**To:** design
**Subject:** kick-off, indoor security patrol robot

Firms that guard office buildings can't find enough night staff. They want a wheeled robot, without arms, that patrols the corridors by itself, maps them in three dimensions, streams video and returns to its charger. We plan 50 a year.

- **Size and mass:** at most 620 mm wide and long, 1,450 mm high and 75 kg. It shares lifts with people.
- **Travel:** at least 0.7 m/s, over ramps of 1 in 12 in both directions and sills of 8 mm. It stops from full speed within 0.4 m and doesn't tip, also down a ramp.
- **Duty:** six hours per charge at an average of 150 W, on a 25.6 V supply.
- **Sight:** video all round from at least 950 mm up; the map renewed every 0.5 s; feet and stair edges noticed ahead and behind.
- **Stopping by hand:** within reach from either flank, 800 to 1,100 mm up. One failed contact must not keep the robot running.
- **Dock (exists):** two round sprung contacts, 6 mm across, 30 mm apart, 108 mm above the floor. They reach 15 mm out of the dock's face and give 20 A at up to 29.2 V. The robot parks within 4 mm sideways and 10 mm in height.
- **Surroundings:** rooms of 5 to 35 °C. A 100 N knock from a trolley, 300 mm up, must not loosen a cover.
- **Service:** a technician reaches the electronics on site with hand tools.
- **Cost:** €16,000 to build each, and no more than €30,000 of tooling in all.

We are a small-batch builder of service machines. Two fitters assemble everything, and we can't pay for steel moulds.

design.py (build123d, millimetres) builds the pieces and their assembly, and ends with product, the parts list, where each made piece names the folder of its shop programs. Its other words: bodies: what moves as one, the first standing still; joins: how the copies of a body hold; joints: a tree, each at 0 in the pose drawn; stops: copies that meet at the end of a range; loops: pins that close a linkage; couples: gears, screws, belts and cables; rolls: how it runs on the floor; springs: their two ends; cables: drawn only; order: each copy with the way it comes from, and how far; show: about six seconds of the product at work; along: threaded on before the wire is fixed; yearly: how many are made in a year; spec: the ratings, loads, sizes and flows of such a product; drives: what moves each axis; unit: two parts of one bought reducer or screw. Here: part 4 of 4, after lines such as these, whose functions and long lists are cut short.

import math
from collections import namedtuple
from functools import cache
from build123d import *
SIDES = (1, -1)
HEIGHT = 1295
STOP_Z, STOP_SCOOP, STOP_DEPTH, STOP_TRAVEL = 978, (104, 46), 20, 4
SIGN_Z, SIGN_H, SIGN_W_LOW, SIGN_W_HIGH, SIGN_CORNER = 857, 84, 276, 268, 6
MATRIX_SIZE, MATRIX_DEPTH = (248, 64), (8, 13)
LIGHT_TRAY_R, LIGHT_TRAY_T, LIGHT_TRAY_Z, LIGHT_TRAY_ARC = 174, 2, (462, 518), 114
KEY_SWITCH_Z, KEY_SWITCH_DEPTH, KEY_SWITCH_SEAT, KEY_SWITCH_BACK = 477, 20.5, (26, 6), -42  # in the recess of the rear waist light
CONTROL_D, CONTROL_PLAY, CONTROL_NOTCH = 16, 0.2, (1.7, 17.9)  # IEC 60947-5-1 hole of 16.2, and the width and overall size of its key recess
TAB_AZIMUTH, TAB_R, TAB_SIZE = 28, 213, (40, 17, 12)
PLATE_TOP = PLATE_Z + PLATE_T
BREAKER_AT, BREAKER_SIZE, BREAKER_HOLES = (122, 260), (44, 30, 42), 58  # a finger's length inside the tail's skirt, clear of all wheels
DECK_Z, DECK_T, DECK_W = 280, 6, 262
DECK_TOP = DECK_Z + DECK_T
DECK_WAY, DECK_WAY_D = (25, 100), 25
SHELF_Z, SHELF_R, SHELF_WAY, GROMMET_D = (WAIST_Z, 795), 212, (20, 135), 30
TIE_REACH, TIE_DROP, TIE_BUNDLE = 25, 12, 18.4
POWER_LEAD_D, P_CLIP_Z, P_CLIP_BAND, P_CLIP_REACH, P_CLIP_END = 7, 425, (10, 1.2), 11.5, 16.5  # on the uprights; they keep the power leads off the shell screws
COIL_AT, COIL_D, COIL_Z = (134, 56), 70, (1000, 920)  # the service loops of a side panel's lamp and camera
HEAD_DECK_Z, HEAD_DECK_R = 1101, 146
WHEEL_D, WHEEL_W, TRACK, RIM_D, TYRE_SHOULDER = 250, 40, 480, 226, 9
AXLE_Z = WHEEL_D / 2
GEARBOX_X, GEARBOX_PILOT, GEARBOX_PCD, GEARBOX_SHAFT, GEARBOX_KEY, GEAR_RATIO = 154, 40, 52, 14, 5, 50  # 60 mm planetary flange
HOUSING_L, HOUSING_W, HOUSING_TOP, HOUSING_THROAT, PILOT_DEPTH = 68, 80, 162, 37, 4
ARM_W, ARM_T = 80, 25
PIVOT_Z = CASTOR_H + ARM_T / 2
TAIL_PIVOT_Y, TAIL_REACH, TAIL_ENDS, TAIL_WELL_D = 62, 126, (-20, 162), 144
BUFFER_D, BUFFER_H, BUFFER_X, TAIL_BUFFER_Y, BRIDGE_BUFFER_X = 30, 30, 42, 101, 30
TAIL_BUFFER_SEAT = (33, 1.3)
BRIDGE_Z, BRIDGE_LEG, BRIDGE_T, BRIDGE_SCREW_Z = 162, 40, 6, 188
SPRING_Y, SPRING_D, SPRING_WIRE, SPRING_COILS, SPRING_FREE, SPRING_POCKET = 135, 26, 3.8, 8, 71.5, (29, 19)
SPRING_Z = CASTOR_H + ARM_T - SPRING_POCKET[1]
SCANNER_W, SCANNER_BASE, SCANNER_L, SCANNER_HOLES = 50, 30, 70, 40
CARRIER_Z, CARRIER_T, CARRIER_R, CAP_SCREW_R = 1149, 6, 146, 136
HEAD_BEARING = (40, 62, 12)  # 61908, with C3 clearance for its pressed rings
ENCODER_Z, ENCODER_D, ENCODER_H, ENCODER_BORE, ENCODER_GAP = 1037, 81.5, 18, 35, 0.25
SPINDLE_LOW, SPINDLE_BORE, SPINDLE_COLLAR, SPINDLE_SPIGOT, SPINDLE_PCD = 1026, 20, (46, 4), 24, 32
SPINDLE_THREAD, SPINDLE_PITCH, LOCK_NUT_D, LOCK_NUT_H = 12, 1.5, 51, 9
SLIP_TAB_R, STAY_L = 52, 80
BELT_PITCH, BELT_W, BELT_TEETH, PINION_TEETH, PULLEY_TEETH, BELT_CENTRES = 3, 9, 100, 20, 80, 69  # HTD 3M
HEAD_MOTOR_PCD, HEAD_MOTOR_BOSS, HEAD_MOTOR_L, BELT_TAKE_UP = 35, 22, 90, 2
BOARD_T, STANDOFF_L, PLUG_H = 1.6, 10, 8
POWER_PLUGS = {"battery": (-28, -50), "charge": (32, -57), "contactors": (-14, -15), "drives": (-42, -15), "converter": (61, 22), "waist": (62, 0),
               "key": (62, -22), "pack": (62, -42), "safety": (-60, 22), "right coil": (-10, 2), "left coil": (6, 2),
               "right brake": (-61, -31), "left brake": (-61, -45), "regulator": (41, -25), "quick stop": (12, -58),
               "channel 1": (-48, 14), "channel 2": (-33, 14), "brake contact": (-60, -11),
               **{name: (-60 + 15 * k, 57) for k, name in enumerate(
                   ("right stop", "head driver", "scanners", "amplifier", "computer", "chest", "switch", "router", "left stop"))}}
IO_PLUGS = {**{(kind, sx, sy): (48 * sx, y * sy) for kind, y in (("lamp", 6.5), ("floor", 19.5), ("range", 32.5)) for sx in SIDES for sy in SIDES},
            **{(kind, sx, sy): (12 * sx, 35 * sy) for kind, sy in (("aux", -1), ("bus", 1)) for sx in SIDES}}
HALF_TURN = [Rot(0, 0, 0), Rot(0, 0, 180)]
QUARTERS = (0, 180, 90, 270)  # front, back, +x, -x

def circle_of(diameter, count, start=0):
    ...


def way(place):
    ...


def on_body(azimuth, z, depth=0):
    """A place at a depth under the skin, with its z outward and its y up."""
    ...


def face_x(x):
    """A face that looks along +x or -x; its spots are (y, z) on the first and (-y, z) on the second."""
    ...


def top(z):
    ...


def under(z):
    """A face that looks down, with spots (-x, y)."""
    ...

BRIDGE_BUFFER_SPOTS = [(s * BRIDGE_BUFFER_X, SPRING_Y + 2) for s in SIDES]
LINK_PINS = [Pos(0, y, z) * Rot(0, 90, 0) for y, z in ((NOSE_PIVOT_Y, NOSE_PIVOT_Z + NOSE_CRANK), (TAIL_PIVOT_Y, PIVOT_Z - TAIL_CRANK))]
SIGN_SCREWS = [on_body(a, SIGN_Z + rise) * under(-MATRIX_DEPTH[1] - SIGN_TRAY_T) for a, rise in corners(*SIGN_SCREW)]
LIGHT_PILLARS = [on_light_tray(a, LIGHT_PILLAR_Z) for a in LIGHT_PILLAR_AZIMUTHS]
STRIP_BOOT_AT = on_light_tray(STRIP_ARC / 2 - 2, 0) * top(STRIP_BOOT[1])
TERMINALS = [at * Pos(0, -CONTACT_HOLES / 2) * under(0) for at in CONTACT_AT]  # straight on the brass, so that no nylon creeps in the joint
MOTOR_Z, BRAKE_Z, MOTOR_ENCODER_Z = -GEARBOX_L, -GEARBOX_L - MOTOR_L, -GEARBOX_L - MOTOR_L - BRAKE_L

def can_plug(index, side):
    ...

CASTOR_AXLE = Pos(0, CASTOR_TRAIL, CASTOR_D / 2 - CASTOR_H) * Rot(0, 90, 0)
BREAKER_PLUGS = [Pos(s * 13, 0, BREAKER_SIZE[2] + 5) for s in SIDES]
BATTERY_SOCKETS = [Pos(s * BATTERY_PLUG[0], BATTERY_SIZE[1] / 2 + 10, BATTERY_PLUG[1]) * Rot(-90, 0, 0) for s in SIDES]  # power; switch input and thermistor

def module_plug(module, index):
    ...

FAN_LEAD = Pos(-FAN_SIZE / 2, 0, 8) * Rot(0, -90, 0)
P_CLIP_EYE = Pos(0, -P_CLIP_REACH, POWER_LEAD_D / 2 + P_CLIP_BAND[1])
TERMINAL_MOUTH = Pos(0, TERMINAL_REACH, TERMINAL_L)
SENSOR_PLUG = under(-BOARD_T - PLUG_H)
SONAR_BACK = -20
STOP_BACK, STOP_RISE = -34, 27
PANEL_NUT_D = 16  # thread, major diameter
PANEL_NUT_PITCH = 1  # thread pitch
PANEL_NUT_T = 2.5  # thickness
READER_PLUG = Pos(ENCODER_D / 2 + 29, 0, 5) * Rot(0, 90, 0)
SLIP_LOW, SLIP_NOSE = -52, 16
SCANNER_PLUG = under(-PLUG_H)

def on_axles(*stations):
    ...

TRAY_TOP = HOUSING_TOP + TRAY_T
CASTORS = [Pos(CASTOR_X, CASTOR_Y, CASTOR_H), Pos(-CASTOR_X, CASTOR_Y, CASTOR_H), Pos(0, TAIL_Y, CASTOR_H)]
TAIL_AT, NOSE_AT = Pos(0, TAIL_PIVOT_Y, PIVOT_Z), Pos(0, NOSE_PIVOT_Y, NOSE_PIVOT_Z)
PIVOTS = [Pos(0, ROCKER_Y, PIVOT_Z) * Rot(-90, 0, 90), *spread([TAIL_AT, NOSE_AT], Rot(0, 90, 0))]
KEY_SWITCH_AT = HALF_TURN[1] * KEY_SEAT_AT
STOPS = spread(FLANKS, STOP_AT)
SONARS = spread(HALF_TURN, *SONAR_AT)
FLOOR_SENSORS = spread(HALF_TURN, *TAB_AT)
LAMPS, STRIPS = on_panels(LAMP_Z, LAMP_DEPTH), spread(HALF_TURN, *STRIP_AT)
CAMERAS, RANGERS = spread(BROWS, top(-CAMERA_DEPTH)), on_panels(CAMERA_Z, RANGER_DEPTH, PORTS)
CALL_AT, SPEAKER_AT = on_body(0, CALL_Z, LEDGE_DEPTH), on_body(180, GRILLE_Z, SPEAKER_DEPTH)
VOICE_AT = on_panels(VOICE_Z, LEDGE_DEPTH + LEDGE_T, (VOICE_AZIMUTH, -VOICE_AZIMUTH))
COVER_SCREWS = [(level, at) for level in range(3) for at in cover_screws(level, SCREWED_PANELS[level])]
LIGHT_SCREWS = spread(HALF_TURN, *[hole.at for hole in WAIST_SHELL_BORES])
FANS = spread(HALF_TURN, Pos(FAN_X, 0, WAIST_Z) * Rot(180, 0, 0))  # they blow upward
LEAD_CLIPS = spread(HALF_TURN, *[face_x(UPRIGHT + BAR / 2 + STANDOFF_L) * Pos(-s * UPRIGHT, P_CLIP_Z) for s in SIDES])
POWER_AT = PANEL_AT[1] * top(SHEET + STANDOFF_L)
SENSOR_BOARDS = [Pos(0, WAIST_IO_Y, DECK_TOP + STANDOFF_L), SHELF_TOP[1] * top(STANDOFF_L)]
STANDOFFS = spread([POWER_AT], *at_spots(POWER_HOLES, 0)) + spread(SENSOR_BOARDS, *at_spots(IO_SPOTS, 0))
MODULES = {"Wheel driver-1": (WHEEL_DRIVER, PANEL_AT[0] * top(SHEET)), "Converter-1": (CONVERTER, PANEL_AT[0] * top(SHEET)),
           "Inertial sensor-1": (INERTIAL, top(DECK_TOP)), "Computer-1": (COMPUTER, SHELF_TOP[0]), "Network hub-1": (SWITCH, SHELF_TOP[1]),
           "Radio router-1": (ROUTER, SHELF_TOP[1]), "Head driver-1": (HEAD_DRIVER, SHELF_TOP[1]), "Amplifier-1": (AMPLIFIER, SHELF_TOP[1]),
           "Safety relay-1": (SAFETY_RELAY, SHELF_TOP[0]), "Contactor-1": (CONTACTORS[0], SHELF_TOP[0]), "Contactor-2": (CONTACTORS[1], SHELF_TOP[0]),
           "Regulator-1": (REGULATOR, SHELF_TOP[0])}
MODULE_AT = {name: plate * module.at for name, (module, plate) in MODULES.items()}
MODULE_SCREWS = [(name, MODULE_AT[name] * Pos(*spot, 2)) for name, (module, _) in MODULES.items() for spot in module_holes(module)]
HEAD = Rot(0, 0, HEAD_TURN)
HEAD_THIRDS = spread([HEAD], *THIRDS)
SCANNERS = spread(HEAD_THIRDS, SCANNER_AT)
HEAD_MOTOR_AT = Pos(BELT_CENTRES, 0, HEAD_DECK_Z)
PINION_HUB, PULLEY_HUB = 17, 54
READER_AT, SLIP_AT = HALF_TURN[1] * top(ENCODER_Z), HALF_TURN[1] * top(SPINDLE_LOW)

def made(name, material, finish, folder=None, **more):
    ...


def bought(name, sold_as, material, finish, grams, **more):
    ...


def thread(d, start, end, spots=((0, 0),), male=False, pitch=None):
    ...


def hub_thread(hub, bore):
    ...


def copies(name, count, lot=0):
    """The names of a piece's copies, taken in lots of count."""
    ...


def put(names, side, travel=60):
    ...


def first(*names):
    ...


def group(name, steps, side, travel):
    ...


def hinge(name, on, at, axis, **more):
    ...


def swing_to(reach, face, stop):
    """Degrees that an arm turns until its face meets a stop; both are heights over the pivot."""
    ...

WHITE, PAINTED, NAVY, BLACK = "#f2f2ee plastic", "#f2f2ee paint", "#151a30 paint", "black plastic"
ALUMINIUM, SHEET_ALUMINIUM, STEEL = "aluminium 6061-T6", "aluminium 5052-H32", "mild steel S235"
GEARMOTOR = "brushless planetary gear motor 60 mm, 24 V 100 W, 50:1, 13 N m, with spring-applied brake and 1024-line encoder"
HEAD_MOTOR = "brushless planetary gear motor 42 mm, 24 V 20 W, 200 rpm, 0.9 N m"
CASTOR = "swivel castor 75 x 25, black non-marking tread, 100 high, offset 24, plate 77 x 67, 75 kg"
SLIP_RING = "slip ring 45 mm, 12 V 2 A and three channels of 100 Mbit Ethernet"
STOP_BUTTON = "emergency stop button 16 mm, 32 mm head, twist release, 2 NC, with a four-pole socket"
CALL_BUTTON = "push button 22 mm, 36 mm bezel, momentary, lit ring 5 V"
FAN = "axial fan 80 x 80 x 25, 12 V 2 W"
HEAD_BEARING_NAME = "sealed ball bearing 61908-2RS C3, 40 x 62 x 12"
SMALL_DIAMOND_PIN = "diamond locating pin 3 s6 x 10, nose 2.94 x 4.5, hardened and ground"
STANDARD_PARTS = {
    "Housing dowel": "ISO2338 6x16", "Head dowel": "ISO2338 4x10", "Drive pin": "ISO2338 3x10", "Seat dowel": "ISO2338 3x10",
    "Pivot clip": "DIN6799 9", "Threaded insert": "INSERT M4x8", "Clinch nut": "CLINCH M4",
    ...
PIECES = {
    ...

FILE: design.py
    **made("Head deck", SHEET_ALUMINIUM, "aluminium"),
    **made("Electronics panel", SHEET_ALUMINIUM, "aluminium"),
    **made("Scanner carrier", ALUMINIUM, "aluminium"),
    **made("Scanner seat", SHEET_ALUMINIUM, "aluminium"),
    **made("Head housing", ALUMINIUM, "aluminium"),
    **made("Head spacer", ALUMINIUM, "aluminium"),
    **made("Head spindle", ALUMINIUM, "aluminium"),
    **made("Encoder hanger", ALUMINIUM, "aluminium"),
    **made("Power board", "FR4", "green"),
    **made("Sensor board", "FR4", "green"),
    **made("Lamp board", "FR4", "white"),
    **{name: {"bought": size} for name, size in STANDARD_PARTS.items()},
    "Cover screw": {"bought": "ISO7380 M4x10", "material": "stainless steel 304", "finish": "stainless steel"},
    **bought("Gearbox case", GEARMOTOR, "steel", "steel", 800, threads=thread(5, 0, -11, circle_of(GEARBOX_PCD, 4, 45))),
    **bought("Gearbox output", GEARMOTOR, "steel", "steel", 240),
    **bought("Wheel motor stator", GEARMOTOR, "steel and copper", "black paint", 750),
    **bought("Wheel motor rotor", GEARMOTOR, "steel", "steel", 400),
    **bought("Wheel motor brake", GEARMOTOR, "steel", "zinc steel", 280),
    **bought("Wheel motor encoder", GEARMOTOR, "pa6", BLACK, 40),
    **bought("Housing diamond pin", "diamond locating pin 6 s6 x 16, nose 5.94 x 8.5, hardened and ground", "steel", "steel", 2.7),
    **bought("Head diamond pin", "diamond locating pin 4 s6 x 10, nose 3.94 x 3.5, hardened and ground", "steel", "steel", 0.8),
    **bought("Carrier diamond pin", SMALL_DIAMOND_PIN, "steel", "steel", 0.4),
    **bought("Seat diamond pin", SMALL_DIAMOND_PIN, "steel", "steel", 0.4),
    **bought("Wheel key", "parallel key DIN 6885 A 6 x 6 x 20", "steel C45", "steel", 5),
    **bought("Wheel washer", "heavy washer DIN 6340 M8, hardened to 350 HV, 8.4 x 23 x 4", "zinc steel", "zinc steel", 11),
    **bought("Block washer", "large washer ISO 7093 M6, 6.4 x 18 x 1.6", "zinc steel", "zinc steel", 3),
    **bought("Pivot bush", "flanged composite bush 12 x 14 x 12, flange 20", "steel with sintered bronze and PTFE lining", "tin", 5),
    **bought("Link shim", "shim washer DIN 988, 12 x 18 x 1", "steel", "steel", 1.1),
    **bought("Rubber buffer", "rubber stop buffer 30 x 30, stud M8 x 10", "rubber", "black rubber", 35, threads=thread(8, 0, -10, male=True)),
    **bought("Castor plate", CASTOR, "zinc steel", "zinc steel", 153),
    **bought("Castor fork", CASTOR, "zinc steel", "blackened steel", 194),
    **bought("Castor wheel", CASTOR, "rubber", "black rubber", 87),
    **bought("Battery", "LiFePO4 battery pack 25.6 V 40 Ah, 60 A, with protection board, its on/off input and thermistor", "cells in an ABS case", "#23488c plastic", 8200),
    **bought("Main breaker", "two-pole rocker circuit breaker and main switch 32 V DC 30 A, sealed rocker", "pa6", BLACK, 90),
    **bought("Key switch", "panel key switch 16 mm, 14 over the flats, two poles, 30 V DC 3 A, three positions and a fourth with spring return", "zinc", "chrome", 40,
             threads=thread(CONTROL_D, 0, -14, male=True, pitch=1)),
    **bought("Key switch nut", "thin panel nut M16x1, hexagon 19, 2.5 thick, brass", "brass", "nickel", 2.62,
             threads=thread(PANEL_NUT_D, 0, PANEL_NUT_T, pitch=PANEL_NUT_PITCH)),
    **bought("Safety relay", "two-channel safety relay 24 V DC 3 W, cross-fault detection, monitored reset with feedback loop, one instant contact and three delayed 0.6 s",
             "pa66", "yellow plastic", 350),
    **bought("Contactor", "DC contactor 48 V 50 A with mirror contact, coil 24 V 1.5 W", "pbt", BLACK, 170),
    **bought("Ring terminal", "right-angle crimp ring terminal M4, 1.5-2.5 mm2, 27 A", "copper, tinned", "tin", 0.8),
    **bought("Terminal washer", "spring lock washer M4, DIN 127 B, 4.1 x 7.6 x 0.9", "zinc steel", "zinc steel", 0.2),
    **bought("Cable tie", "releasable cable tie on a stand-off foot, screw mount M3", "pa66", BLACK, 1.5),
    **bought("Lead clip", "nylon P-clip 7 mm, 10 wide, M3, black", "pa6", BLACK, 0.7),
    **bought("Grommet", "rubber grommet 30 x 24 x 3", "rubber", "black rubber", 4),
    **bought("Deck grommet", "rubber grommet 25 x 21 x 6", "rubber", "black rubber", 3),
    **bought("Standoff", "hexagon standoff M3 x 10, male and female", "brass", "brass", 2,
             threads=thread(3, 0, -6) + thread(3, -STANDOFF_L, -STANDOFF_L - 6, male=True)),
    **bought("Wheel driver", "two-axis brushless servo driver 24 V (18 to 36), 2 x 15 A, CAN, with wired quick-stop input", "aluminium", "black paint", 450),
    **bought("Converter", "DC-DC converter 24 V (18 to 36) to 12 V, 12.5 A, with on/off input", "aluminium", "aluminium", 260),
    **bought("Regulator", "buck-boost DC-DC converter 24 V (18 to 36) to 24 V within 2%, 2 A, short-circuit proof", "aluminium", "aluminium", 90),
    **bought("Inertial sensor", "six-axis inertial sensor, 12 V 0.5 W, CAN with terminator", "aluminium", "red paint", 35),
    **bought("Computer", "industrial computer 12 V 45 W, cooled by its fins, two CAN ports with terminators", "aluminium", "dark grey paint", 2100),
    **bought("Network hub", "nine-port Ethernet hub 12 V 4 W, with supply for four cameras", "steel", "dark grey paint", 240),
    **bought("Radio router", "LTE and Wi-Fi router 12 V 5 W, inside antennas", "ABS", "grey plastic", 220),
    **bought("Head driver", "brushless driver 24 V (18 to 36) 3 A with absolute encoder input", "aluminium", "black paint", 150),
    **bought("Amplifier", "USB audio amplifier 12 V 10 W with microphone input", "aluminium", "aluminium", 120),
    **bought("Fan frame", FAN, "pbt", BLACK, 44),
    **bought("Fan rotor", FAN, "pbt", "dark grey plastic", 30),
    **bought("Fan guard", "wire finger guard 80 mm", "steel", "chrome", 15),
    **bought("Head bearing outer ring", HEAD_BEARING_NAME, "bearing steel", "steel", 75),
    **bought("Head bearing inner ring", HEAD_BEARING_NAME, "bearing steel", "steel", 40),
    **bought("Wave washer", "wave washer 40 x 46.5, free height 3.5", "spring steel", "blackened steel", 2),
    **bought("Encoder ring", "magnetic encoder ring 81, bore 35 with keyway, absolute 18 bit", "steel", "blackened steel", 420),
    **bought("Encoder key", "parallel key DIN 6885 A 4 x 4 x 10", "steel C45", "steel", 1.2),
    **bought("Encoder reader", "magnetic encoder read head 5 V, BiSS-C", "zinc", "zinc", 45),
    **bought("Lock nut", "slotted lock nut KMK 7 with locking screws, M35 x 1.5", "steel", "steel", 72,
             threads=thread(ENCODER_BORE, 0, LOCK_NUT_H, pitch=SPINDLE_PITCH)),
    **bought("Slip ring stay", "hexagon standoff M4 x 80, female at both ends", "zinc steel", "zinc steel", 25,
             threads=thread(4, 0, 10) + thread(4, STAY_L, STAY_L - 10)),
    **bought("Slip ring case", SLIP_RING, "aluminium", "black paint", 110),
    **bought("Slip ring rotor", SLIP_RING, "aluminium", "aluminium", 70),
    **bought("Head motor", HEAD_MOTOR, "steel", "steel", 520, threads=thread(3, 0, -7, circle_of(HEAD_MOTOR_PCD, 4, 45))),
    **bought("Head motor shaft", HEAD_MOTOR, "steel", "steel", 32),
    **bought("Motor pulley", "timing pulley HTD 3M, 20 teeth, 9 mm belt, bore 8", "aluminium", "aluminium", 11, threads=hub_thread(PINION_HUB, 8)),
    **bought("Spindle pulley", "timing pulley HTD 3M, 80 teeth, 9 mm belt, bore 40", "aluminium", "aluminium", 130, threads=hub_thread(PULLEY_HUB, HEAD_BEARING[0])),
    **bought("Timing belt", f"timing belt round-tooth {BELT_PITCH} mm, {BELT_W} wide, endless, {BELT_PITCH * BELT_TEETH} long, {BELT_TEETH} teeth",
             "rubber", "black rubber", 6, flexible=True),
    **bought("Laser scanner", "planar laser scanner 50 x 50 x 70, 270 degrees, 20 m, 12 V 3.6 W", "pc", "#1a1422 plastic", 130,
             threads=thread(3, 0, 7, circle_of(SCANNER_HOLES, 2, 90))),
    **bought("Camera", "wide-angle network board camera 12 V 1.5 W, M12 lens", "FR4", BLACK, 22),
    **bought("Range sensor", "time-of-flight range sensor module 5 V 0.3 W", "FR4", BLACK, 8),
    **bought("Floor sensor", "time-of-flight floor sensor 5 V 0.3 W, 8 x 8 zones over 60 x 60 degrees, axis 35 degrees ahead of plumb", "ABS", "#d8d8e0 plastic", 10, threads=thread(3, 0, -7)),
    **bought("Ultrasonic sensor", "sealed ultrasonic sensor 20 mm, 5 V 0.1 W", "ABS", WHITE, 12),
    **bought("LED matrix", "flexible LED matrix module 248 x 64, 12 V 6 W, serial input", "polyimide and copper", BLACK, 110),
    **bought("LED strip", "self-adhesive LED strip 150 x 12, 12 V 1.4 W, nine white and blue LEDs, with moulded lead", "polyimide and copper", "white plastic", 6),
    **bought("Loudspeaker", "speech loudspeaker with 78 mm square frame, 8 ohm, 10 W", "zinc steel", "black paint", 178),
    **bought("Intercom speaker", "loudspeaker 28 mm, 8 ohm, 1 W", "zinc steel", "black paint", 8),
    **bought("Microphone", "electret microphone 9.7 x 6.7", "aluminium", "black paint", 1),
    **bought("Call button", CALL_BUTTON, "stainless steel 304", "#c9c6ee plastic", 45, threads=thread(22, 0, -14, male=True, pitch=1)),
    **bought("Call button nut", "panel nut M22 x 1", "brass", "nickel", 6, threads=thread(22, 0, 4, pitch=1)),
    **bought("Stop button body", STOP_BUTTON, "pa6", BLACK, 10, threads=thread(16, 0, -10, male=True, pitch=1)),
    **bought("Stop button head", STOP_BUTTON, "pa6", "#a01c28 plastic", 6),
    **bought("Stop button nut", "panel nut M16 x 1", "pa6", "grey plastic", 1.5, threads=thread(16, 0, 4, pitch=1)),
}

HANDS, CASTOR_NAMES = ("right", "left"), ("right castor", "left castor", "tail castor")  # as seen from the front
ABOVE, BELOW, AHEAD, BEHIND = (0, 0, 1), (0, 0, -1), (0, -1, 0), (0, 1, 0)
BODIES = {
    "chassis": ["Base plate-1"],
    **{f"{hand} wheel": [f"{name}-{k + 1}" for name in ("Axle", "Gearbox output", "Inner spacer", "Wheel key", "Wheel rim", "Tyre", "Wheel washer", "Wheel bolt")]
       + copies("Wheel bearing inner ring", 2, k) for k, hand in enumerate(HANDS)},
    **{f"{hand} rotor": copies("Wheel motor rotor", 1, k) for k, hand in enumerate(HANDS)},
    "rocker": ["Rocker-1", *copies("Pivot bush", 2), *copies("Castor plate", 2), *copies("Castor bolt", 8)],
    "tail arm": ["Tail arm-1", *copies("Pivot bush", 2, 1), "Castor plate-3", *copies("Castor bolt", 4, 2), "Tail ear-1", *copies("Tail ear screw", 2), "Pivot bush-8"],
    "nose arm": ["Nose arm-1", "Nose hub-1", *copies("Pivot bush", 2, 2), *copies("Hub screw", 4), "Nose ear-1", *copies("Nose ear screw", 2), "Pivot bush-7",
                 *copies("Pivot lug", 2), *copies("Lug screw", 4), "Pivot pin-1", "Pivot clip-1", *copies("Rubber buffer", 2)],
    "link": [*copies("Link plate", 2), *copies("Link pin", 2), *copies("Link shim", 2), "Pivot clip-4", "Pivot clip-5"],
    **{f"{name} swivel": copies("Castor fork", 1, k) for k, name in enumerate(CASTOR_NAMES)},
    **{f"{name} wheel": copies("Castor wheel", 1, k) for k, name in enumerate(CASTOR_NAMES)},
    "head": ["Head spindle-1", *copies("Head bearing inner ring", 2), "Wave washer-1", "Encoder ring-1", "Lock nut-1", "Slip ring rotor-1", "Drive pin-1",
             "Spindle pulley-1", "Set screw-2", "Scanner carrier-1", *copies("Carrier screw", 6), *copies("Scanner seat", 3), *copies("Seat screw", 6), *copies("Laser scanner", 3),
             *copies("Scanner screw", 6), "Head cap-1", *copies("Cap screw", 3), "Dome-1", "Encoder key-1", "Carrier diamond pin-1",
             *copies("Seat dowel", 3), *copies("Seat diamond pin", 3)],
    "head motor": ["Head motor shaft-1", "Motor pulley-1", "Set screw-1"],
    **{f"{hand} stop button": copies("Stop button head", 1, k) for k, hand in enumerate(HANDS)},
}

BUFFER_TOP = PLATE_TOP + BUFFER_H - PIVOT_Z
ROCKER_SWING = -swing_to(BUFFER_X + BUFFER_D / 2, -ARM_T / 2, BUFFER_TOP)
TAIL_DROP = swing_to(TAIL_BUFFER_Y + BUFFER_D / 2 - TAIL_PIVOT_Y, TAIL_BUFFER_SEAT[1] - ARM_T / 2, BUFFER_TOP)
TAIL_RISE = swing_to(BRIDGE_BUFFER_SPOTS[0][1] + BUFFER_D / 2 - TAIL_PIVOT_Y, ARM_T / 2, BRIDGE_Z - BUFFER_H - PIVOT_Z)
JOINTS = [
    *[hinge(f"{hand} wheel", "chassis", (s * TRACK / 2, 0, AXLE_Z), (1, 0, 0)) for hand, s in zip(HANDS, SIDES)],
    hinge("head", "chassis", (0, 0, HEAD_DECK_Z), ABOVE),
    *[hinge(f"{hand} rotor", "chassis", (s * (GEARBOX_X + MOTOR_Z), 0, AXLE_Z), (1, 0, 0)) for hand, s in zip(HANDS, SIDES)],
    hinge("head motor", "chassis", HEAD_MOTOR_AT.position, ABOVE),
    hinge("tail arm", "chassis", TAIL_AT.position, (1, 0, 0), range=[TAIL_DROP, TAIL_RISE]),
    hinge("nose arm", "chassis", NOSE_AT.position, (-1, 0, 0)),
    hinge("link", "tail arm", LINK_PINS[1].position, (1, 0, 0)),
    hinge("rocker", "nose arm", PIVOTS[0].position, BEHIND, range=[-ROCKER_SWING, ROCKER_SWING]),
    *[hinge(f"{name} swivel", arm, at.position, ABOVE) for name, arm, at in zip(CASTOR_NAMES, ("rocker", "rocker", "tail arm"), CASTORS)],
    *[hinge(f"{name} wheel", f"{name} swivel", (at * CASTOR_AXLE).position, (1, 0, 0)) for name, at in zip(CASTOR_NAMES, CASTORS)],
    *[hinge(f"{hand} stop button", "chassis", at.position, -way(at), type="slide", range=[0, STOP_TRAVEL]) for hand, at in zip(HANDS, STOPS)],
]

PANELS = ["Front panel-1", "Rear panel-1", *copies("Side panel", 2)]
CARRIERS = ["Front carrier-1", *copies("Camera carrier", 3)]
RINGS = ["Lower shelf-1", "Upper shelf-1", "Head deck-1"]


def joined(kind, name, hosts, each=1):
    """Joins the copies of a piece to their hosts, so many to each."""
    return [[copy, host, kind] for k, host in enumerate(hosts) for copy in copies(name, each, k)]


# The screws of drives, castors, frame and head get a medium thread locker; only the wheel bolts' is listed
JOINS = [
    *joined("glue", "Wheel bolt", copies("Axle", 2)),
    *joined("press", "Wheel bearing inner ring", copies("Axle", 2), 2),
    *joined("press", "Housing dowel", copies("Drive housing", 2)),
    *joined("press", "Housing diamond pin", copies("Drive housing", 2)),
    *joined("overmould", "Tyre", copies("Wheel rim", 2)),
    *joined("press", "Pivot bush", ["Rocker-1", "Tail arm-1", "Nose hub-1"], 2),
    ["Pivot bush-7", "Nose ear-1", "press"],
    ["Pivot bush-8", "Tail ear-1", "press"],
    *joined("press", "Threaded insert", copies("Wheel cover", 2), 2),  # set in hot
    *joined("glue", "Battery pad", ["Battery strap-1"]),
    *[[f"Clinch nut-{k + 1}", RINGS[level], "press"] for k, (level, _) in enumerate(COVER_SCREWS)],
    *joined("press", "Head bearing outer ring", ["Head housing-1"], 2),
    ["Head bearing inner ring-2", "Head spindle-1", "press"],
    *joined("press", "Head dowel", ["Head housing-1"]),
    *joined("press", "Head diamond pin", ["Head housing-1"]),
    *joined("press", "Drive pin", ["Head spindle-1"]),
    *joined("press", "Carrier diamond pin", ["Head spindle-1"]),
    *joined("press", "Seat dowel", ["Scanner carrier-1"], 3),
    *joined("press", "Seat diamond pin", ["Scanner carrier-1"], 3),
    *joined("snap", "Dome", ["Head cap-1"]),
    *joined("glue", "Neck frame", ["Base cover-1"]),
    *joined("glue", "Shell block", copies("Waist shell", 2), 2),
    *joined("glue", "Right corner cap", copies("Waist shell", 2)),
    *joined("glue", "Left corner cap", copies("Waist shell", 2)),
    *joined("glue", "Ultrasonic sensor", [f"{hand} corner cap-{k}" for k in (1, 2) for hand in ("Right", "Left")]),
    *joined("glue", "Panel tongue", PANELS[:2], 2),
    *joined("glue", "Sign frame", PANELS[:2]),
    *joined("glue", "LED matrix", copies("Sign tray", 2)),
    *joined("glue", "LED strip", copies("Light tray", 2), 2),
    *joined("glue", "Sign window", copies("Sign frame", 2)),
    *[[carrier, panel, "glue"] for carrier, panel in zip(CARRIERS, PANELS)],
    *joined("glue", "Camera window", CARRIERS),
    *joined("glue", "Lamp lens", CARRIERS),
    *joined("glue", "Port window", CARRIERS[:1], 2),
    *joined("glue", "Intercom speaker", CARRIERS[:1]),
    *joined("glue", "Microphone", CARRIERS[:1]),
    *joined("glue", "Speaker mount", ["Rear panel-1"]),
    *joined("glue", "Stop scoop", PANELS[2:]),
]


def drive_steps(k):
    n, out, inward = k + 1, (SIDES[k], 0, 0), (-SIDES[k], 0, 0)
    bearings = list(zip(copies("Wheel bearing outer ring", 2, k), copies("Wheel bearing inner ring", 2, k)))
    gearmotor = [f"{name}-{n}" for name, piece in PIECES.items() if piece.get("bought") == GEARMOTOR]
    return [*group(f"{HANDS[k]} drive", [
        first(f"Drive housing-{n}"), put([f"Housing dowel-{n}", f"Housing diamond pin-{n}"], BELOW),
        put(list(bearings[0]), out), put(f"Inner spacer-{n}", out), put(list(bearings[1]), out),
        put(f"Axle-{n}", inward, 110), put(gearmotor, inward), put(f"Bearing cap-{n}", out), put(copies("Gearbox screw", 4, k), out, 100),
        put(f"Wheel key-{n}", BELOW, 80),
    ], ABOVE, 120), put(copies("Housing bolt", 4, k), BELOW, 30),
        *group(f"{HANDS[k]} road wheel", [first(f"Wheel rim-{n}"), {"put": [f"Tyre-{n}"], "in_place": "poured"}], out, 60),  # pressed and cured on
        put(f"Wheel washer-{n}", out), put(f"Wheel bolt-{n}", out)]


def bush_steps(k):
    return [put(bush, way(PIVOTS[k]) * s) for bush, s in zip(copies("Pivot bush", 2, k), SIDES)]


def castor_steps(k):
    return [put([f"Castor {part}-{k + 1}" for part in ("plate", "fork", "wheel")], BELOW), put(copies("Castor bolt", 4, k), BELOW, 120)]


def pivot_steps(k, lugs):
    return [put(lugs[0], PIVOTS[k]), put(lugs[1], -way(PIVOTS[k])), put(f"Pivot pin-{k + 1}", -way(PIVOTS[k]), 130), put(f"Pivot clip-{k + 1}", ABOVE)]


def suspension_steps():
    """Both arms are linked on the bench, and go onto the base plate as one."""
    right, left = (1, 0, 0), (-1, 0, 0)
    rocker = [first("Rocker-1"), *bush_steps(0), *castor_steps(0), *castor_steps(1), *pivot_steps(0, copies("Pivot lug", 2))]
    tail = [first("Tail arm-1"), *bush_steps(1), *castor_steps(2), put("Tail ear-1", BELOW), put(copies("Tail ear screw", 2), ABOVE), put("Pivot bush-8", right)]
    steps = [first("Nose hub-1"), *bush_steps(2), put("Nose arm-1", BELOW), put(copies("Hub screw", 4), BELOW),
             put("Nose ear-1", ABOVE), put(copies("Nose ear screw", 2), BELOW), put("Pivot bush-7", right), put(copies("Rubber buffer", 2), ABOVE),
             *group("rocker", rocker, ABOVE, 140), put(copies("Lug screw", 4), BELOW, 30),
             put("Link plate-1", right), put("Link shim-1", left), put("Link plate-2", left), put("Link pin-1", left), put("Pivot clip-4", ABOVE),
             *group("tail arm", tail, BEHIND, 60), put("Link shim-2", BELOW), put("Link pin-2", left), put("Pivot clip-5", BELOW),
             *pivot_steps(1, copies("Pivot lug", 2, 1)), *pivot_steps(2, copies("Nose lug", 2))]
    return [put("Rubber buffer-3", ABOVE), *group("suspension", steps, ABOVE, 140), *[put(copies("Lug screw", 4, lot), BELOW, 30) for lot in (1, 2)]]


def module_steps(*names):
    return [step for name in names for step in (
        put(name, MODULE_AT[name], 120),
        put([f"Module screw-{k + 1}" for k, (owner, _) in enumerate(MODULE_SCREWS) if owner == name], MODULE_AT[name], 120))]


def board_steps(board, numbers, side):
    return [put([f"Standoff-{n}" for n in numbers], side), put(board, side), put([f"Board screw-{n}" for n in numbers], side)]


def tie_steps(lot):
    return [put(copies(name, 4, lot), BELOW) for name in ("Cable tie", "Tie screw")]


def clip_steps():
    return [put(name, at) for k, at in enumerate(LEAD_CLIPS, 1) for name in (f"Standoff-{len(STANDOFFS) + k}", f"Lead clip-{k}", f"Clip screw-{k}")]


def ring_steps(level):
    return [first(RINGS[level]), *[put(f"Clinch nut-{k + 1}", -way(at), 8) for k, (own, at) in enumerate(COVER_SCREWS) if own == level]]


def shelf_steps(level, fittings):
    steps = []
    for k, s in enumerate(SIDES):
        steps += [put(copies("Shelf bracket", 2, 2 * level + k), (s, 0, 0)), put(copies("Bracket screw", 2, 2 * level + k), (s, 0, 0))]
    shelf = [*ring_steps(level), put(copies("Grommet", 4, level), ABOVE), *fittings]
    return [*steps, *group(f"shelf {level + 1}", shelf, ABOVE, 650), put(copies("Shelf screw", 4, level), ABOVE, 600)]


def lamp_steps(k):
    return [put(f"Lamp board-{k + 1}", -way(LAMPS[k])), put(copies("Lamp screw", 2, k), -way(LAMPS[k]))]


def waist_steps(k):
    n, out, inward = k + 1, (0, -SIDES[k], 0), (0, SIDES[k], 0)
    light = [first(("Waist diffuser-1", "Rear diffuser-1")[k]), put(copies("Floor sensor", 2, k), out), put(copies("Floor sensor screw", 2, k), ABOVE)]
    if k:
        light += [put("Key switch-1", KEY_SWITCH_AT, 80), put("Key switch nut-1", -way(KEY_SWITCH_AT))]
    tray = [first(f"Light tray-{n}"), *[put(f"LED strip-{i + 1}", -way(STRIPS[i] * STRIP_BOOT_AT), 120) for i in range(2 * k, 2 * n)]]
    light += [*group(f"light tray {n}", tray, inward, 120), *[put(screw, HALF_TURN[k] * at) for screw, at in zip(copies("Light tray screw", 4, k), LIGHT_PILLARS)]]
    shell = [first(f"Waist shell-{n}"),
             *[put(f"{hand} corner cap-{n}", (-s * SIDES[k], SIDES[k], 0), 200) for hand, s in zip(("Right", "Left"), SIDES)],
             put(copies("Ultrasonic sensor", 2, k), out, 120), put(copies("Shell block", 2, k), BELOW), *group(f"waist light {n}", light, inward, 240),
             *[put(f"Diffuser screw-{i + 1}", LIGHT_SCREWS[i]) for i in range(6 * k, 6 * n)]]
    return [*group(f"waist half {n}", shell, out, 320), put(copies("Shell screw", 2, k), ABOVE, 300), put(copies("Rail screw", 3, k), ABOVE)]


def panel_steps(k):
    camera, out = CAMERAS[k], way(Rot(0, 0, QUARTERS[k]) * Rot(90, 0, 0))
    steps = [first(PANELS[k]), put(CARRIERS[k], -out, 120), put(f"Camera window-{k + 1}", camera), put(f"Lamp lens-{k + 1}", LAMPS[k]),
             put(f"Camera-{k + 1}", -way(camera)), put(copies("Camera screw", 2, k), -way(camera)), *lamp_steps(k)]
    if k < 2:
        steps += [put(f"Sign frame-{k + 1}", -out, 120), put(f"Sign window-{k + 1}", out), put(copies("Panel tongue", 2, k), -out),
                  *group(f"sign {k + 1}", [first(f"Sign tray-{k + 1}"), put(f"LED matrix-{k + 1}", out)], -out, 120),
                  *[put(screw, HALF_TURN[k] * at) for screw, at in zip(copies("Sign screw", 4, k), SIGN_SCREWS)]]
    else:
        steps += [put(f"Stop scoop-{k - 1}", -out, 120), put([f"Stop button body-{k - 1}", f"Stop button head-{k - 1}"], out), put(f"Stop button nut-{k - 1}", -out)]
    if k == 0:
        for i, at in enumerate(RANGERS):
            steps += [put(f"Port window-{i + 1}", at), put(f"Range sensor-{i + 1}", -way(at)), put(copies("Camera screw", 2, 4 + i), -way(at))]
        steps += [put("Call button-1", CALL_AT), put("Call button nut-1", -way(CALL_AT)),
                  put("Intercom speaker-1", -way(VOICE_AT[0])), put("Microphone-1", -way(VOICE_AT[1]))]
    if k == 1:
        steps += [put("Speaker mount-1", -out, 120), put("Loudspeaker-1", -way(SPEAKER_AT), 120), put(copies("Speaker screw", 4), -way(SPEAKER_AT), 120)]
    screws = [put(f"Cover screw-{i + 1}", at) for i, (_, at) in enumerate(COVER_SCREWS) if out.get_angle(Vector(at.position.X, at.position.Y)) < 45]
    return [*group(f"panel {k + 1}", steps, out, 220), *screws]


# The upper bearing is pressed onto the spindle by its inner ring, then into the housing by its outer ring, with a sleeve over the collar: its balls bear neither force
HEAD_DRIVE_STEPS = [
    first("Head housing-1"), put(["Head dowel-1", "Head diamond pin-1"], ABOVE),
    put(["Head bearing outer ring-1", "Head bearing inner ring-1"], ABOVE), put("Head spacer-1", ABOVE),
    *group("spindle", [first("Head spindle-1"), put(["Head bearing outer ring-2", "Head bearing inner ring-2"], BELOW, 100),
                       put("Drive pin-1", BELOW), put("Carrier diamond pin-1", ABOVE), put("Encoder key-1", HEAD * face_x(1))], ABOVE, 100),
    *group("head deck", ring_steps(2), ABOVE, 100), put(copies("Head housing screw", 4), ABOVE),
    put("Wave washer-1", BELOW), put("Encoder ring-1", BELOW), put("Lock nut-1", BELOW),
    *group("reader", [first("Encoder hanger-1"), put("Encoder reader-1", BELOW), put(copies("Reader screw", 2), BELOW)], BELOW, 100),
    put(copies("Hanger screw", 2), ABOVE), put("Slip ring stay-1", BELOW, 100), put("Stay screw-1", ABOVE),
    put(["Slip ring case-1", "Slip ring rotor-1"], BELOW), put("Stay screw-2", BELOW),
    put(["Head motor-1", "Head motor shaft-1"], BELOW, 160), put(copies("Head motor screw", 4), ABOVE),
    put("Spindle pulley-1", ABOVE), put("Set screw-2", HEAD * face_x(1), 12), put("Motor pulley-1", ABOVE), put("Set screw-1", (1, 0, 0), 12),
    {"put": ["Timing belt-1"], "in_place": "wound"},  # endless: it goes on together with the motor pulley
]
SCANNER_HEAD_STEPS = [
    first("Head cap-1"),
    *[step for k, at in enumerate(SCANNERS) for step in (
        {"group": f"scanner {k + 1}", "steps": [first(f"Scanner seat-{k + 1}"), put(f"Laser scanner-{k + 1}", at), put(copies("Scanner screw", 2, k), -way(at), 20)]},
        {"put": [f"@scanner {k + 1}"], "path": [list(way(at) * -80), [0, 0, -120]]})],
    *group("carrier", [first("Scanner carrier-1"), put(copies("Seat dowel", 3) + copies("Seat diamond pin", 3), ABOVE)], BELOW, 60),
    put(copies("Seat screw", 6), BELOW), put(copies("Cap screw", 3), BELOW),
]
ORDER = [
    first("Base plate-1"), *suspension_steps(), *drive_steps(0), *drive_steps(1),
    *group("charging block", [first("Charging block-1"), put(copies("Charging contact", 2), BEHIND),
                              *[put(copies(name, 2), AHEAD) for name in ("Contact screw", "Ring terminal", "Terminal washer", "Terminal screw")]], ABOVE, 100),
    put(copies("Block washer", 2), ABOVE, 80), put(copies("Block bolt", 2), ABOVE, 90),
    put("Main breaker-1", ABOVE), put(copies("Breaker screw", 2), ABOVE),
    put("Battery tray-1", ABOVE, 100), put("Battery-1", ABOVE, 100),
    *group("strap", [first("Battery strap-1"), put("Battery pad-1", BELOW, 120)], ABOVE, 120), put(copies("Tray screw", 4), ABOVE, 130),
    put(copies("Post", 4), ABOVE, 220), put(copies("Post bolt", 4), BELOW, 30), put("Tail spring-1", ABOVE, 170),
    *group("bridge", [first("Spring bridge-1"), put("Spring peg-1", BELOW), put("Bridge screw-1", ABOVE), put(["Rubber buffer-4", "Rubber buffer-5"], BELOW)], ABOVE, 160),
    put(["Bridge screw-2", "Bridge screw-3"], BEHIND, 200),
    *group("tower", [first("Waist deck-1"), put(copies("Deck grommet", 4), ABOVE), *module_steps("Inertial sensor-1"), *board_steps("Sensor board-1", range(8, 12), ABOVE),
                     *tie_steps(0), put(copies("Upright", 4), ABOVE), put(copies("Upright bolt", 4), BELOW)], ABOVE, 60),
    put(copies("Post bolt", 4, 1), ABOVE, 850),
    *group("base cover", [first("Base cover-1"), put("Neck frame-1", BELOW, 260)], ABOVE, 1060), put(copies("Frame screw", 6), ABOVE),
    *[step for k, s in enumerate(SIDES) for step in (
        *group(f"wheel cover {k + 1}", [first(f"Wheel cover-{k + 1}"), put(copies("Threaded insert", 2, k), BELOW)], (s, 0, 0), 70),
        put(copies("Foot screw", 2, k), BELOW, 30))],
    *group("driver panel", [first("Electronics panel-1"), *module_steps("Wheel driver-1", "Converter-1")], AHEAD, 60), put(copies("Panel screw", 4), AHEAD),
    *clip_steps(),
    *shelf_steps(0, [*[put([f"Fan frame-{n}", f"Fan rotor-{n}"], BELOW) for n in (1, 2)], put(copies("Fan guard", 2), BELOW),
                     put(copies("Fan screw", 8), BELOW), *module_steps("Computer-1", "Regulator-1", "Safety relay-1", *copies("Contactor", 2))]),
    *group("power panel", [first("Electronics panel-2"), *board_steps("Power board-1", range(1, 8), BEHIND)], ABOVE, 520), put(copies("Panel screw", 4, 1), BEHIND),
    *waist_steps(0), *waist_steps(1),
    *shelf_steps(1, [*tie_steps(1), *module_steps("Network hub-1", "Radio router-1", "Head driver-1", "Amplifier-1"), *board_steps("Sensor board-2", range(12, 16), ABOVE)]),
    *group("head drive", HEAD_DRIVE_STEPS, ABOVE, 140), put(copies("Upright bolt", 4, 1), ABOVE),
    *[step for k in range(4) for step in panel_steps(k)],
    *group("scanner head", SCANNER_HEAD_STEPS, ABOVE, 60), put(copies("Carrier screw", 6), ABOVE, 120), put("Dome-1", ABOVE),
]


def cable(d, colour, start, *rest, on="chassis"):
    """From the plug at start to the last one, by points (x, y, z) or (point, direction); a plug's z points along its lead."""
    *between, end = rest
    stops = [(start.position, way(start)), *[(Vector(p[0]), Vector(p[1])) if len(p) == 2 else (Vector(p), None) for p in between], (end.position, -way(end))]
    through = []
    for k, (point, direction) in enumerate(stops):
        if direction is None:
            direction = (stops[k + 1][0] - point).normalized() + (point - stops[k - 1][0]).normalized()
        through.append([on, [round(v, 1) for v in point], [round(v, 2) for v in direction.normalized()]])
    return {"d": d, "finish": f"{colour} plastic", "through": through}


def plug(name, index=0):
    return MODULE_AT[name] * module_plug(MODULES[name][0], index)


def power(name):
    """The battery's plug lies at the board's lower edge; the others stand upright."""
    at = POWER_AT * Pos(*POWER_PLUGS[name], BOARD_T)
    return at * Pos(0, -20, 5) * Rot(90, 0, 0) if name == "battery" else at * top(PLUG_H)


def up_to_power(name, sx, seat, reach=30):
    """From the waist through a rear grommet to a plug of the power board."""
    return [*through_shelves(sx, 1, seat, [0]), (inward(power(name), reach, reach), ABOVE), power(name)]


def header(board, *key):
    return SENSOR_BOARDS[board] * Pos(*IO_PLUGS[key], BOARD_T + PLUG_H)


def through_shelves(sx, sy, seat, levels=(0, 1)):
    """Upward through the grommets, in one of five seats round a sixth."""
    u, v = [*circle_of(13, 5), (0, 0)][seat]
    return [((sx * (SHELF_WAY[0] + u), sy * SHELF_WAY[1] + v, SHELF_Z[level] + rise), ABOVE) for level in levels for rise in (-TIE_DROP if level else -6, 9)]


def through_deck(sx, sy, aside=0):
    return [((sx * (DECK_WAY[0] + aside), sy * DECK_WAY[1], z), ABOVE) for z in (DECK_Z - TIE_DROP, DECK_TOP + 4)]


def quadrant(place):
    return [int(math.copysign(1, v)) for v in (place.position.X, place.position.Y)]


def inward(place, reach, drop):
    """A point of the service loop behind a panel."""
    return tuple(place.position + way(place) * reach - Vector(0, 0, drop))


def through_clips(k):
    """Backward along the outside of two uprights."""
    return [(tuple((Pos(0, -s * P_CLIP_BAND[0] / 2) * at * P_CLIP_EYE).position), BEHIND) for at in LEAD_CLIPS[2 * k:2 * k + 2][::SIDES[k]] for s in SIDES]


def service_coil(sx, sy):
    """One turn of spare lead, wound downward behind a side panel."""
    (x, y), (high, low), spots = COIL_AT, COIL_Z, circle_of(COIL_D, 4, 180)
    return [(sx * (x + spots[k % 4][0]), sy * (y - spots[k % 4][1]), high + (low - high) * k / 4) for k in range(5)]

def wheel_cables(k):
    """Phases and encoder of one wheel go to the driver, its brake to the power board."""
    s, axle = SIDES[k], on_axles(GEARBOX_X)[k]
    brake = [(s * 28, -78, 318), (s * 26, 70, 390), *up_to_power(f"{HANDS[k]} brake", 1, 1 + 2 * k, 20)]
    return [cable(d, colour, axle * top(z) * can_plug(i, s), ((s * (DECK_WAY[0] + aside), -DECK_WAY[1], HOUSING_TOP + 16), ABOVE),
                  *through_deck(s, -1, aside), *end)
            for i, (d, colour, z, aside, end) in enumerate(((6, "orange", MOTOR_Z, 6, [plug("Wheel driver-1", 2 * k)]), (3, "black", BRAKE_Z, 0, brake),
                                                            (4, "green", MOTOR_ENCODER_Z, -6, [plug("Wheel driver-1", 2 * k + 1)])))]


def waist_cables():
    """The front half is plugged in from the open back. The rear half's leads lie in loops, which let it stand 200 off while they are plugged in."""
    leads = []
    for sonar, floor, strip in zip(SONARS, FLOOR_SENSORS, STRIPS):
        sx, sy = quadrant(sonar)
        back = floor * Pos(0, TAB_SIZE[1] / 2, -TAB_SIZE[2] / 2) * Rot(-90, 0, 0)
        front = ([(104, -70, 335), (68, -16, 345)], [(84, -120, 488), (101, -84, 468), (84, -34, 420)], [(110, -86, 462), (92, -60, 440), (66, -10, 390)])
        rear = ([(110, 102, 340), (52, 102, 440), (46, 68, 456), (48, 50, 410)], [(56, 100, 490), (42, -20, 490), (42, -60, 450), (46, 20, 370)],
                [(84, 104, 470), (36, 80, 472), (32, -24, 478), (32, -64, 436), (44, 8, 360)])
        ways = [[(sx * x, y, z) for x, y, z in points] for points in (rear if sy > 0 else front)]
        leads += [cable(3, "grey", sonar * under(SONAR_BACK), *ways[0], header(0, "range", sx, sy)),
                  cable(3, "grey", back, (inward(back, TAB_R - LIGHT_TRAY_R, 0), way(back)), *ways[1], header(0, "floor", sx, sy)),
                  cable(4, "white", strip * STRIP_BOOT_AT, *ways[2], header(0, "lamp", sx, sy))]
    return leads + [cable(2, "red", at * FAN_LEAD, (s * 60, -10, 460), header(0, "aux", s, -1)) for at, s in zip(FANS, SIDES)]


def panel_cable(d, colour, start, end, *between):
    return cable(d, colour, start, inward(start, 24, 30), *between, end)


# Supply
# 25.6 V: battery, two-pole 30 A breaker, 2 x 4 mm2 to a 45 A plug and a shunt on the power board. Plugs that fit each other have the same pins.
# Charge, 20 A: tail contacts, 25 A fuse, ideal diode. The battery can't feed the contacts, and the dock charges a flat one without the controller.
# 24 V 2 A: from the regulator, steady from a flat pack to the dock's 29.2 V; safety relay 0.13 A, three coils 0.15 A, two brakes 0.4 A each.
# Key switch: OFF opens the pack's own switch; PUSH; RUN; and RESET, against a spring. The safety relay's supply doesn't pass through it.
#   PUSH leaves the drives dead, and opens the brakes only after a RESET and until a stop button is hit.
# Drive rail, 25.6 V 25 A: through two contactors in series; the second closes once a resistor has charged the drivers. It feeds the wheel driver
#   (each side: phases 11 A peak, encoder) and the head driver (motor 1 A, ring encoder). The brakes have no path from it.
# Stop: both buttons lie in the two channels of the safety relay. Its instant contact is wired to the wheel driver's quick-stop input: the wheels slow
#   at 1.5 m/s2 and stand after 0.55 s. At 0.6 s three contacts open, each in a lead of its own: one for each contactor's coil, and one for the brakes.
#   Either coil's contact also cuts the precharge. Only RESET restarts it, through the mirror contacts of both contactors and of the precharge relay,
#   so a welded contactor or a shorted channel keeps it off. The power board's controller can drop the second contactor and close the brakes, but hold neither.
# 12 V 12.5 A: from the converter; computer 4 A, hub with four cameras 1 A, router 0.5 A, amplifier 1 A, three scanners 1 A through the slip ring,
#   and two sensor boards 1.5 A each (lamps, signs and fans). It is shut off at a tenth of the charge, which is kept for opening the brakes.
# 5 V 0.5 A: made on each sensor board, for the range, floor and ultrasonic sensors and the call button.
#   The floor sensors' fields overlap before nose and tail; a foot or a stair's edge in them stops the drives.
# On patrol: 103 W into the converter, 28 W into the regulator, wheels 15 W, head 4 W; six hours take 88% of the battery.
CABLES = [
    cable(8, "red", top(TRAY_TOP) * BATTERY_SOCKETS[0], (150, 170, 190), (138, 236, 166), Pos(*BREAKER_AT, PLATE_TOP) * BREAKER_PLUGS[0]),
    cable(8, "red", Pos(*BREAKER_AT, PLATE_TOP) * BREAKER_PLUGS[1], (102, 234, 166), (48, 128, 216), *through_deck(1, 1), (26, 112, 400),
          *through_shelves(1, 1, 4, [0]), power("battery")),
    *[cable(3.5, colour, at * TERMINAL_MOUTH, (s * 9, 244, 140), (s * 6 - 14, 200, 178), (s * 3 - 25, 130, 220), *through_deck(-1, 1, aside), (s * 3 - 22, 112, 400),
            *up_to_power("charge", -1, seat, 20)[:-1], power("charge") * Pos(-3.6 * s, 0))
      for at, s, colour, aside, seat in zip(TERMINALS, SIDES, ("black", "red"), (-5.5, 0), (3, 4))],
    cable(4, "grey", top(TRAY_TOP) * BATTERY_SOCKETS[1], (-136, 120, 208), (-66, 128, 220), *through_deck(-1, 1, 5.5), (-32, 116, 400), *up_to_power("pack", -1, 1)),
    cable(POWER_LEAD_D, "red", plug("Wheel driver-1", 4), (86, -110, 397), (100, -102, 408), *through_clips(0), (64, 132, 446), *up_to_power("drives", 1, 0)),
    cable(POWER_LEAD_D, "red", plug("Converter-1"), (-92, -118, 453), (-104, -108, 424), *through_clips(1), (-60, 132, 452), *through_shelves(-1, 1, 0, [0]),
          (-44, 130, 600), (-52, 156, 674), power("converter")),
    cable(3, "yellow", plug("Wheel driver-1", 6), ((-101, -88, 380), BEHIND), (-62, -20, 392), (-22, 64, 416), *up_to_power("quick stop", -1, 5, 20)),
    cable(4, "red", plug("Regulator-1"), (-118, 128, 640), (-66, 142, 652), power("regulator")),
    cable(4, "black", header(0, "bus", -1, 1), (-12, 80, 400), *up_to_power("waist", -1, 2, 35)),
    cable(4, "yellow", KEY_SWITCH_AT * under(KEY_SWITCH_BACK), (0, 110, 484), (0, 30, 470), (4, 4, 440), (8, 36, 414), (12, 116, 440), *up_to_power("key", 1, 2, 25)),
    cable(4.5, "red", power("contactors") * Pos(3, 0), (-14, 142, 662), (-72, 141, 632), plug("Contactor-2", 1)),
    cable(4.5, "red", plug("Contactor-2", 0), (-42, 156, 622), (34, 134, 614), plug("Contactor-1", 1)),
    cable(4.5, "red", plug("Contactor-1", 0), (80, 150, 646), (44, 142, 674), power("contactors") * Pos(-3, 0)),
    *[cable(3.5, "grey", plug(f"Contactor-{k + 1}", 2), (s * 67, 132, 650), (s * 30, 140, 692), power(f"{HANDS[k]} coil")) for k, s in enumerate(SIDES)],
    cable(6, "yellow", plug("Safety relay-1"), (54, 166, 676), power("safety")),
    *[cable(4, "yellow", plug("Safety relay-1", k), power(name)) for k, name in enumerate(("channel 1", "channel 2", "brake contact"), 1)],
    cable(3, "grey", plug("Inertial sensor-1"), (6, 4, 345), header(0, "bus", 1, 1)),
    *wheel_cables(0), *wheel_cables(1), *waist_cables(),
    cable(4, "violet", plug("Wheel driver-1", 5), (-84, -120, 432), (-50, -134, 478), *through_shelves(-1, -1, 0, [0]), (-36, -105, 554), plug("Computer-1", 0)),
    cable(4.5, "black", power("computer"), (0, 136, 712), (0, 128, 600), (0, 104, 560), plug("Computer-1", 4)),
    *[cable(4, "yellow", power(f"{hand} stop"), *through_shelves(s, 1, 0, [1]), (s * 34, 90, 895), (s * 44, -44, 915), (s * 70, -50, 965), at * under(STOP_BACK))
      for hand, s, at in zip(HANDS, SIDES, STOPS)],  # in loops, so that each side panel is plugged in 200 off its seat
    cable(4, "red", power("head driver"), *through_shelves(1, 1, 1, [1]), (75, 135, 862), (130, 90, 872), plug("Head driver-1", 3)),
    cable(4, "black", power("scanners"), *through_shelves(1, 1, 4, [1]), (14, 70, 900), SLIP_AT * Pos(0, -8) * under(SLIP_LOW)),
    cable(4, "black", power("amplifier"), *through_shelves(1, 1, 3, [1]), (24, 106, 852), plug("Amplifier-1", 4)),
    cable(4, "black", power("chest"), *through_shelves(-1, 1, 3, [1]), (-10, 84, 868), header(1, "bus", -1, 1)),
    cable(4, "black", power("switch"), *through_shelves(-1, 1, 2, [1]), (-24, 84, 885), (-36, -20, 885), plug("Network hub-1", 5)),
    cable(4, "black", power("router"), *through_shelves(-1, 1, 1, [1]), (-72, 136, 862), (-122, 90, 876), plug("Radio router-1", 1)),
    cable(4, "blue", plug("Computer-1", 1), (-15, -105, 556), *through_shelves(-1, -1, 2, [1]), (-22, -111, 856), plug("Network hub-1", 1)),
    cable(3, "violet", plug("Computer-1", 2), (15, -105, 556), *through_shelves(1, -1, 2, [1]), (22, -85, 872), (18, -10, 868), header(1, "bus", 1, 1)),
    cable(3, "grey", plug("Computer-1", 3), (36, -105, 556), *through_shelves(1, -1, 0, [1]), (28, -85, 878), (24, 36, 878), plug("Amplifier-1", 3)),
    cable(4, "blue", plug("Radio router-1", 0), (-92, -36, 872), (-52, -58, 876), plug("Network hub-1", 0)),
    *[cable(3.5, "blue", SLIP_AT * Pos(*spot) * under(SLIP_LOW), plug("Network hub-1", port)) for spot, port in (((0, 10), 2), ((0, 4), 7), ((-6, 4), 8))],
    cable(4, "orange", HEAD_MOTOR_AT * under(-HEAD_MOTOR_L), plug("Head driver-1", 1)),
    cable(4, "green", READER_AT * READER_PLUG, ((-96, 0, 1042), (-1, 0, 0)), (-122, -22, 1015), (-60, -42, 938), (80, -42, 893), plug("Head driver-1", 0)),
    *[panel_cable(3.5, "blue", at * SENSOR_PLUG, plug("Network hub-1", port), *between) for at, port, between in zip(
        CAMERAS, (3, 9, 4, 6), ([], [(10, 90, 950), (34, -20, 915)], [*service_coil(1, -1), (66, -36, 890)], service_coil(-1, 1)))],
    *[panel_cable(4, "white", at * SENSOR_PLUG, header(1, "lamp", *key), *between) for at, key, between in zip(
        LAMPS, ((1, -1), (-1, 1), (1, 1), (-1, -1)), ([(24, -110, 925)], [(-24, 110, 925)], service_coil(1, 1), service_coil(-1, -1)))],
    *[panel_cable(3, "grey", at * SENSOR_PLUG, header(1, "range", s, -1), (s * 54, -80, 930)) for at, s in zip(RANGERS, SIDES)],
    panel_cable(3, "grey", CALL_AT * under(-30), header(1, "floor", -1, -1), (-36, -60, 900)),
    *[cable(4, "black", on_body(a, SIGN_Z) * under(-MATRIX_DEPTH[1]), (s * 5, -s * 60, SIGN_Z), header(1, "aux", s, -1)) for a, s in zip(QUARTERS, SIDES)],
    *[panel_cable(2.5, "grey", at * under(-7), plug("Amplifier-1", port), (s * 30, -70, 925), (s * 8 - 8, 40, 895)) for at, s, port in zip(VOICE_AT, SIDES, (2, 1))],
    cable(4, "grey", SPEAKER_AT * under(-34), *through_shelves(-1, 1, 4, [1]), (-28, 104, 852), plug("Amplifier-1", 0)),
    *[cable(4, "black", turn * Pos(5, 0, SPINDLE_LOW + SLIP_NOSE), (tuple((turn * Pos(5, 0, CARRIER_Z + 6)).position), ABOVE),
            *[tuple((turn * Pos(r, 0, z)).position) for r, z in ((28, 1180), (92, 1174))], at * SCANNER_PLUG, on="head") for turn, at in zip(HEAD_THIRDS, SCANNERS)],
]

product = {
    "name": "Indoor security patrol robot",
    "yearly": 50,
    "pieces": PIECES,
    "bodies": BODIES,
    "joins": JOINS,
    "joints": JOINTS,
    "loops": [{"between": ["link", "nose arm"], "at": list(LINK_PINS[0].position), "axis": [1, 0, 0]}],
    "stops": [{"joint": "rocker", "at": ROCKER_SWING, "between": ["Rocker-1", "Rubber buffer-1"]},
              {"joint": "rocker", "at": -ROCKER_SWING, "between": ["Rocker-1", "Rubber buffer-2"]},
              {"joint": "tail arm", "at": TAIL_DROP, "between": ["Tail arm-1", "Rubber buffer-3"]},
              {"joint": "tail arm", "at": TAIL_RISE, "between": ["Tail arm-1", "Rubber buffer-4"]}],
    "springs": [{"copy": "Tail spring-1", "from": ["tail arm", [0, SPRING_Y, SPRING_Z]], "to": ["chassis", [0, SPRING_Y, BRIDGE_Z]]}],
    "couples": [*[{"follows": f"{hand} rotor", "drive": f"{hand} wheel", "ratio": GEAR_RATIO, "unit": True,
                   "between": [f"Wheel motor rotor-{k + 1}", f"Gearbox output-{k + 1}"]} for k, hand in enumerate(HANDS)],
                {"follows": "head motor", "drive": "head", "between": ["Motor pulley-1", "Spindle pulley-1"], "belt": "Timing belt-1"}],
    "drives": [*[{"joint": f"{hand} wheel", "by": [f"Wheel motor stator-{k + 1}", f"Wheel motor rotor-{k + 1}"], "rated": 13, "peak": 26, "speed": 360, "brake": True}
                 for k, hand in enumerate(HANDS)],
               # The gearing would give 3.4 N m; the driver limits the current, so that a hand can stop the head
               {"joint": "head", "by": ["Head motor-1", "Head motor shaft-1"], "rated": 0.5, "peak": 3, "speed": 300, "brake": False}],
    "rolls": {"along": list(AHEAD), "wheels": [[f"{hand} wheel", f"Tyre-{k + 1}"] for k, hand in enumerate(HANDS)]
              + [[f"{name} wheel", f"Castor wheel-{k + 1}"] for k, name in enumerate(CASTOR_NAMES)]},
    "cables": CABLES,
    "order": ORDER,
    "show": [{"light": True, "seconds": 0.5},
             {"move": {"head": 300}, "seconds": 1, "steady": True},
             {"move": {"roll": 900, "head": 1050}, "seconds": 2.5, "steady": True},
             {"move": {"head": 1650}, "seconds": 2, "steady": True}],
    "spec": {"size": [550, 560, HEIGHT], "grams": 65000, "volts": 25.6, "watts": 150, "run_hours": 6},
}
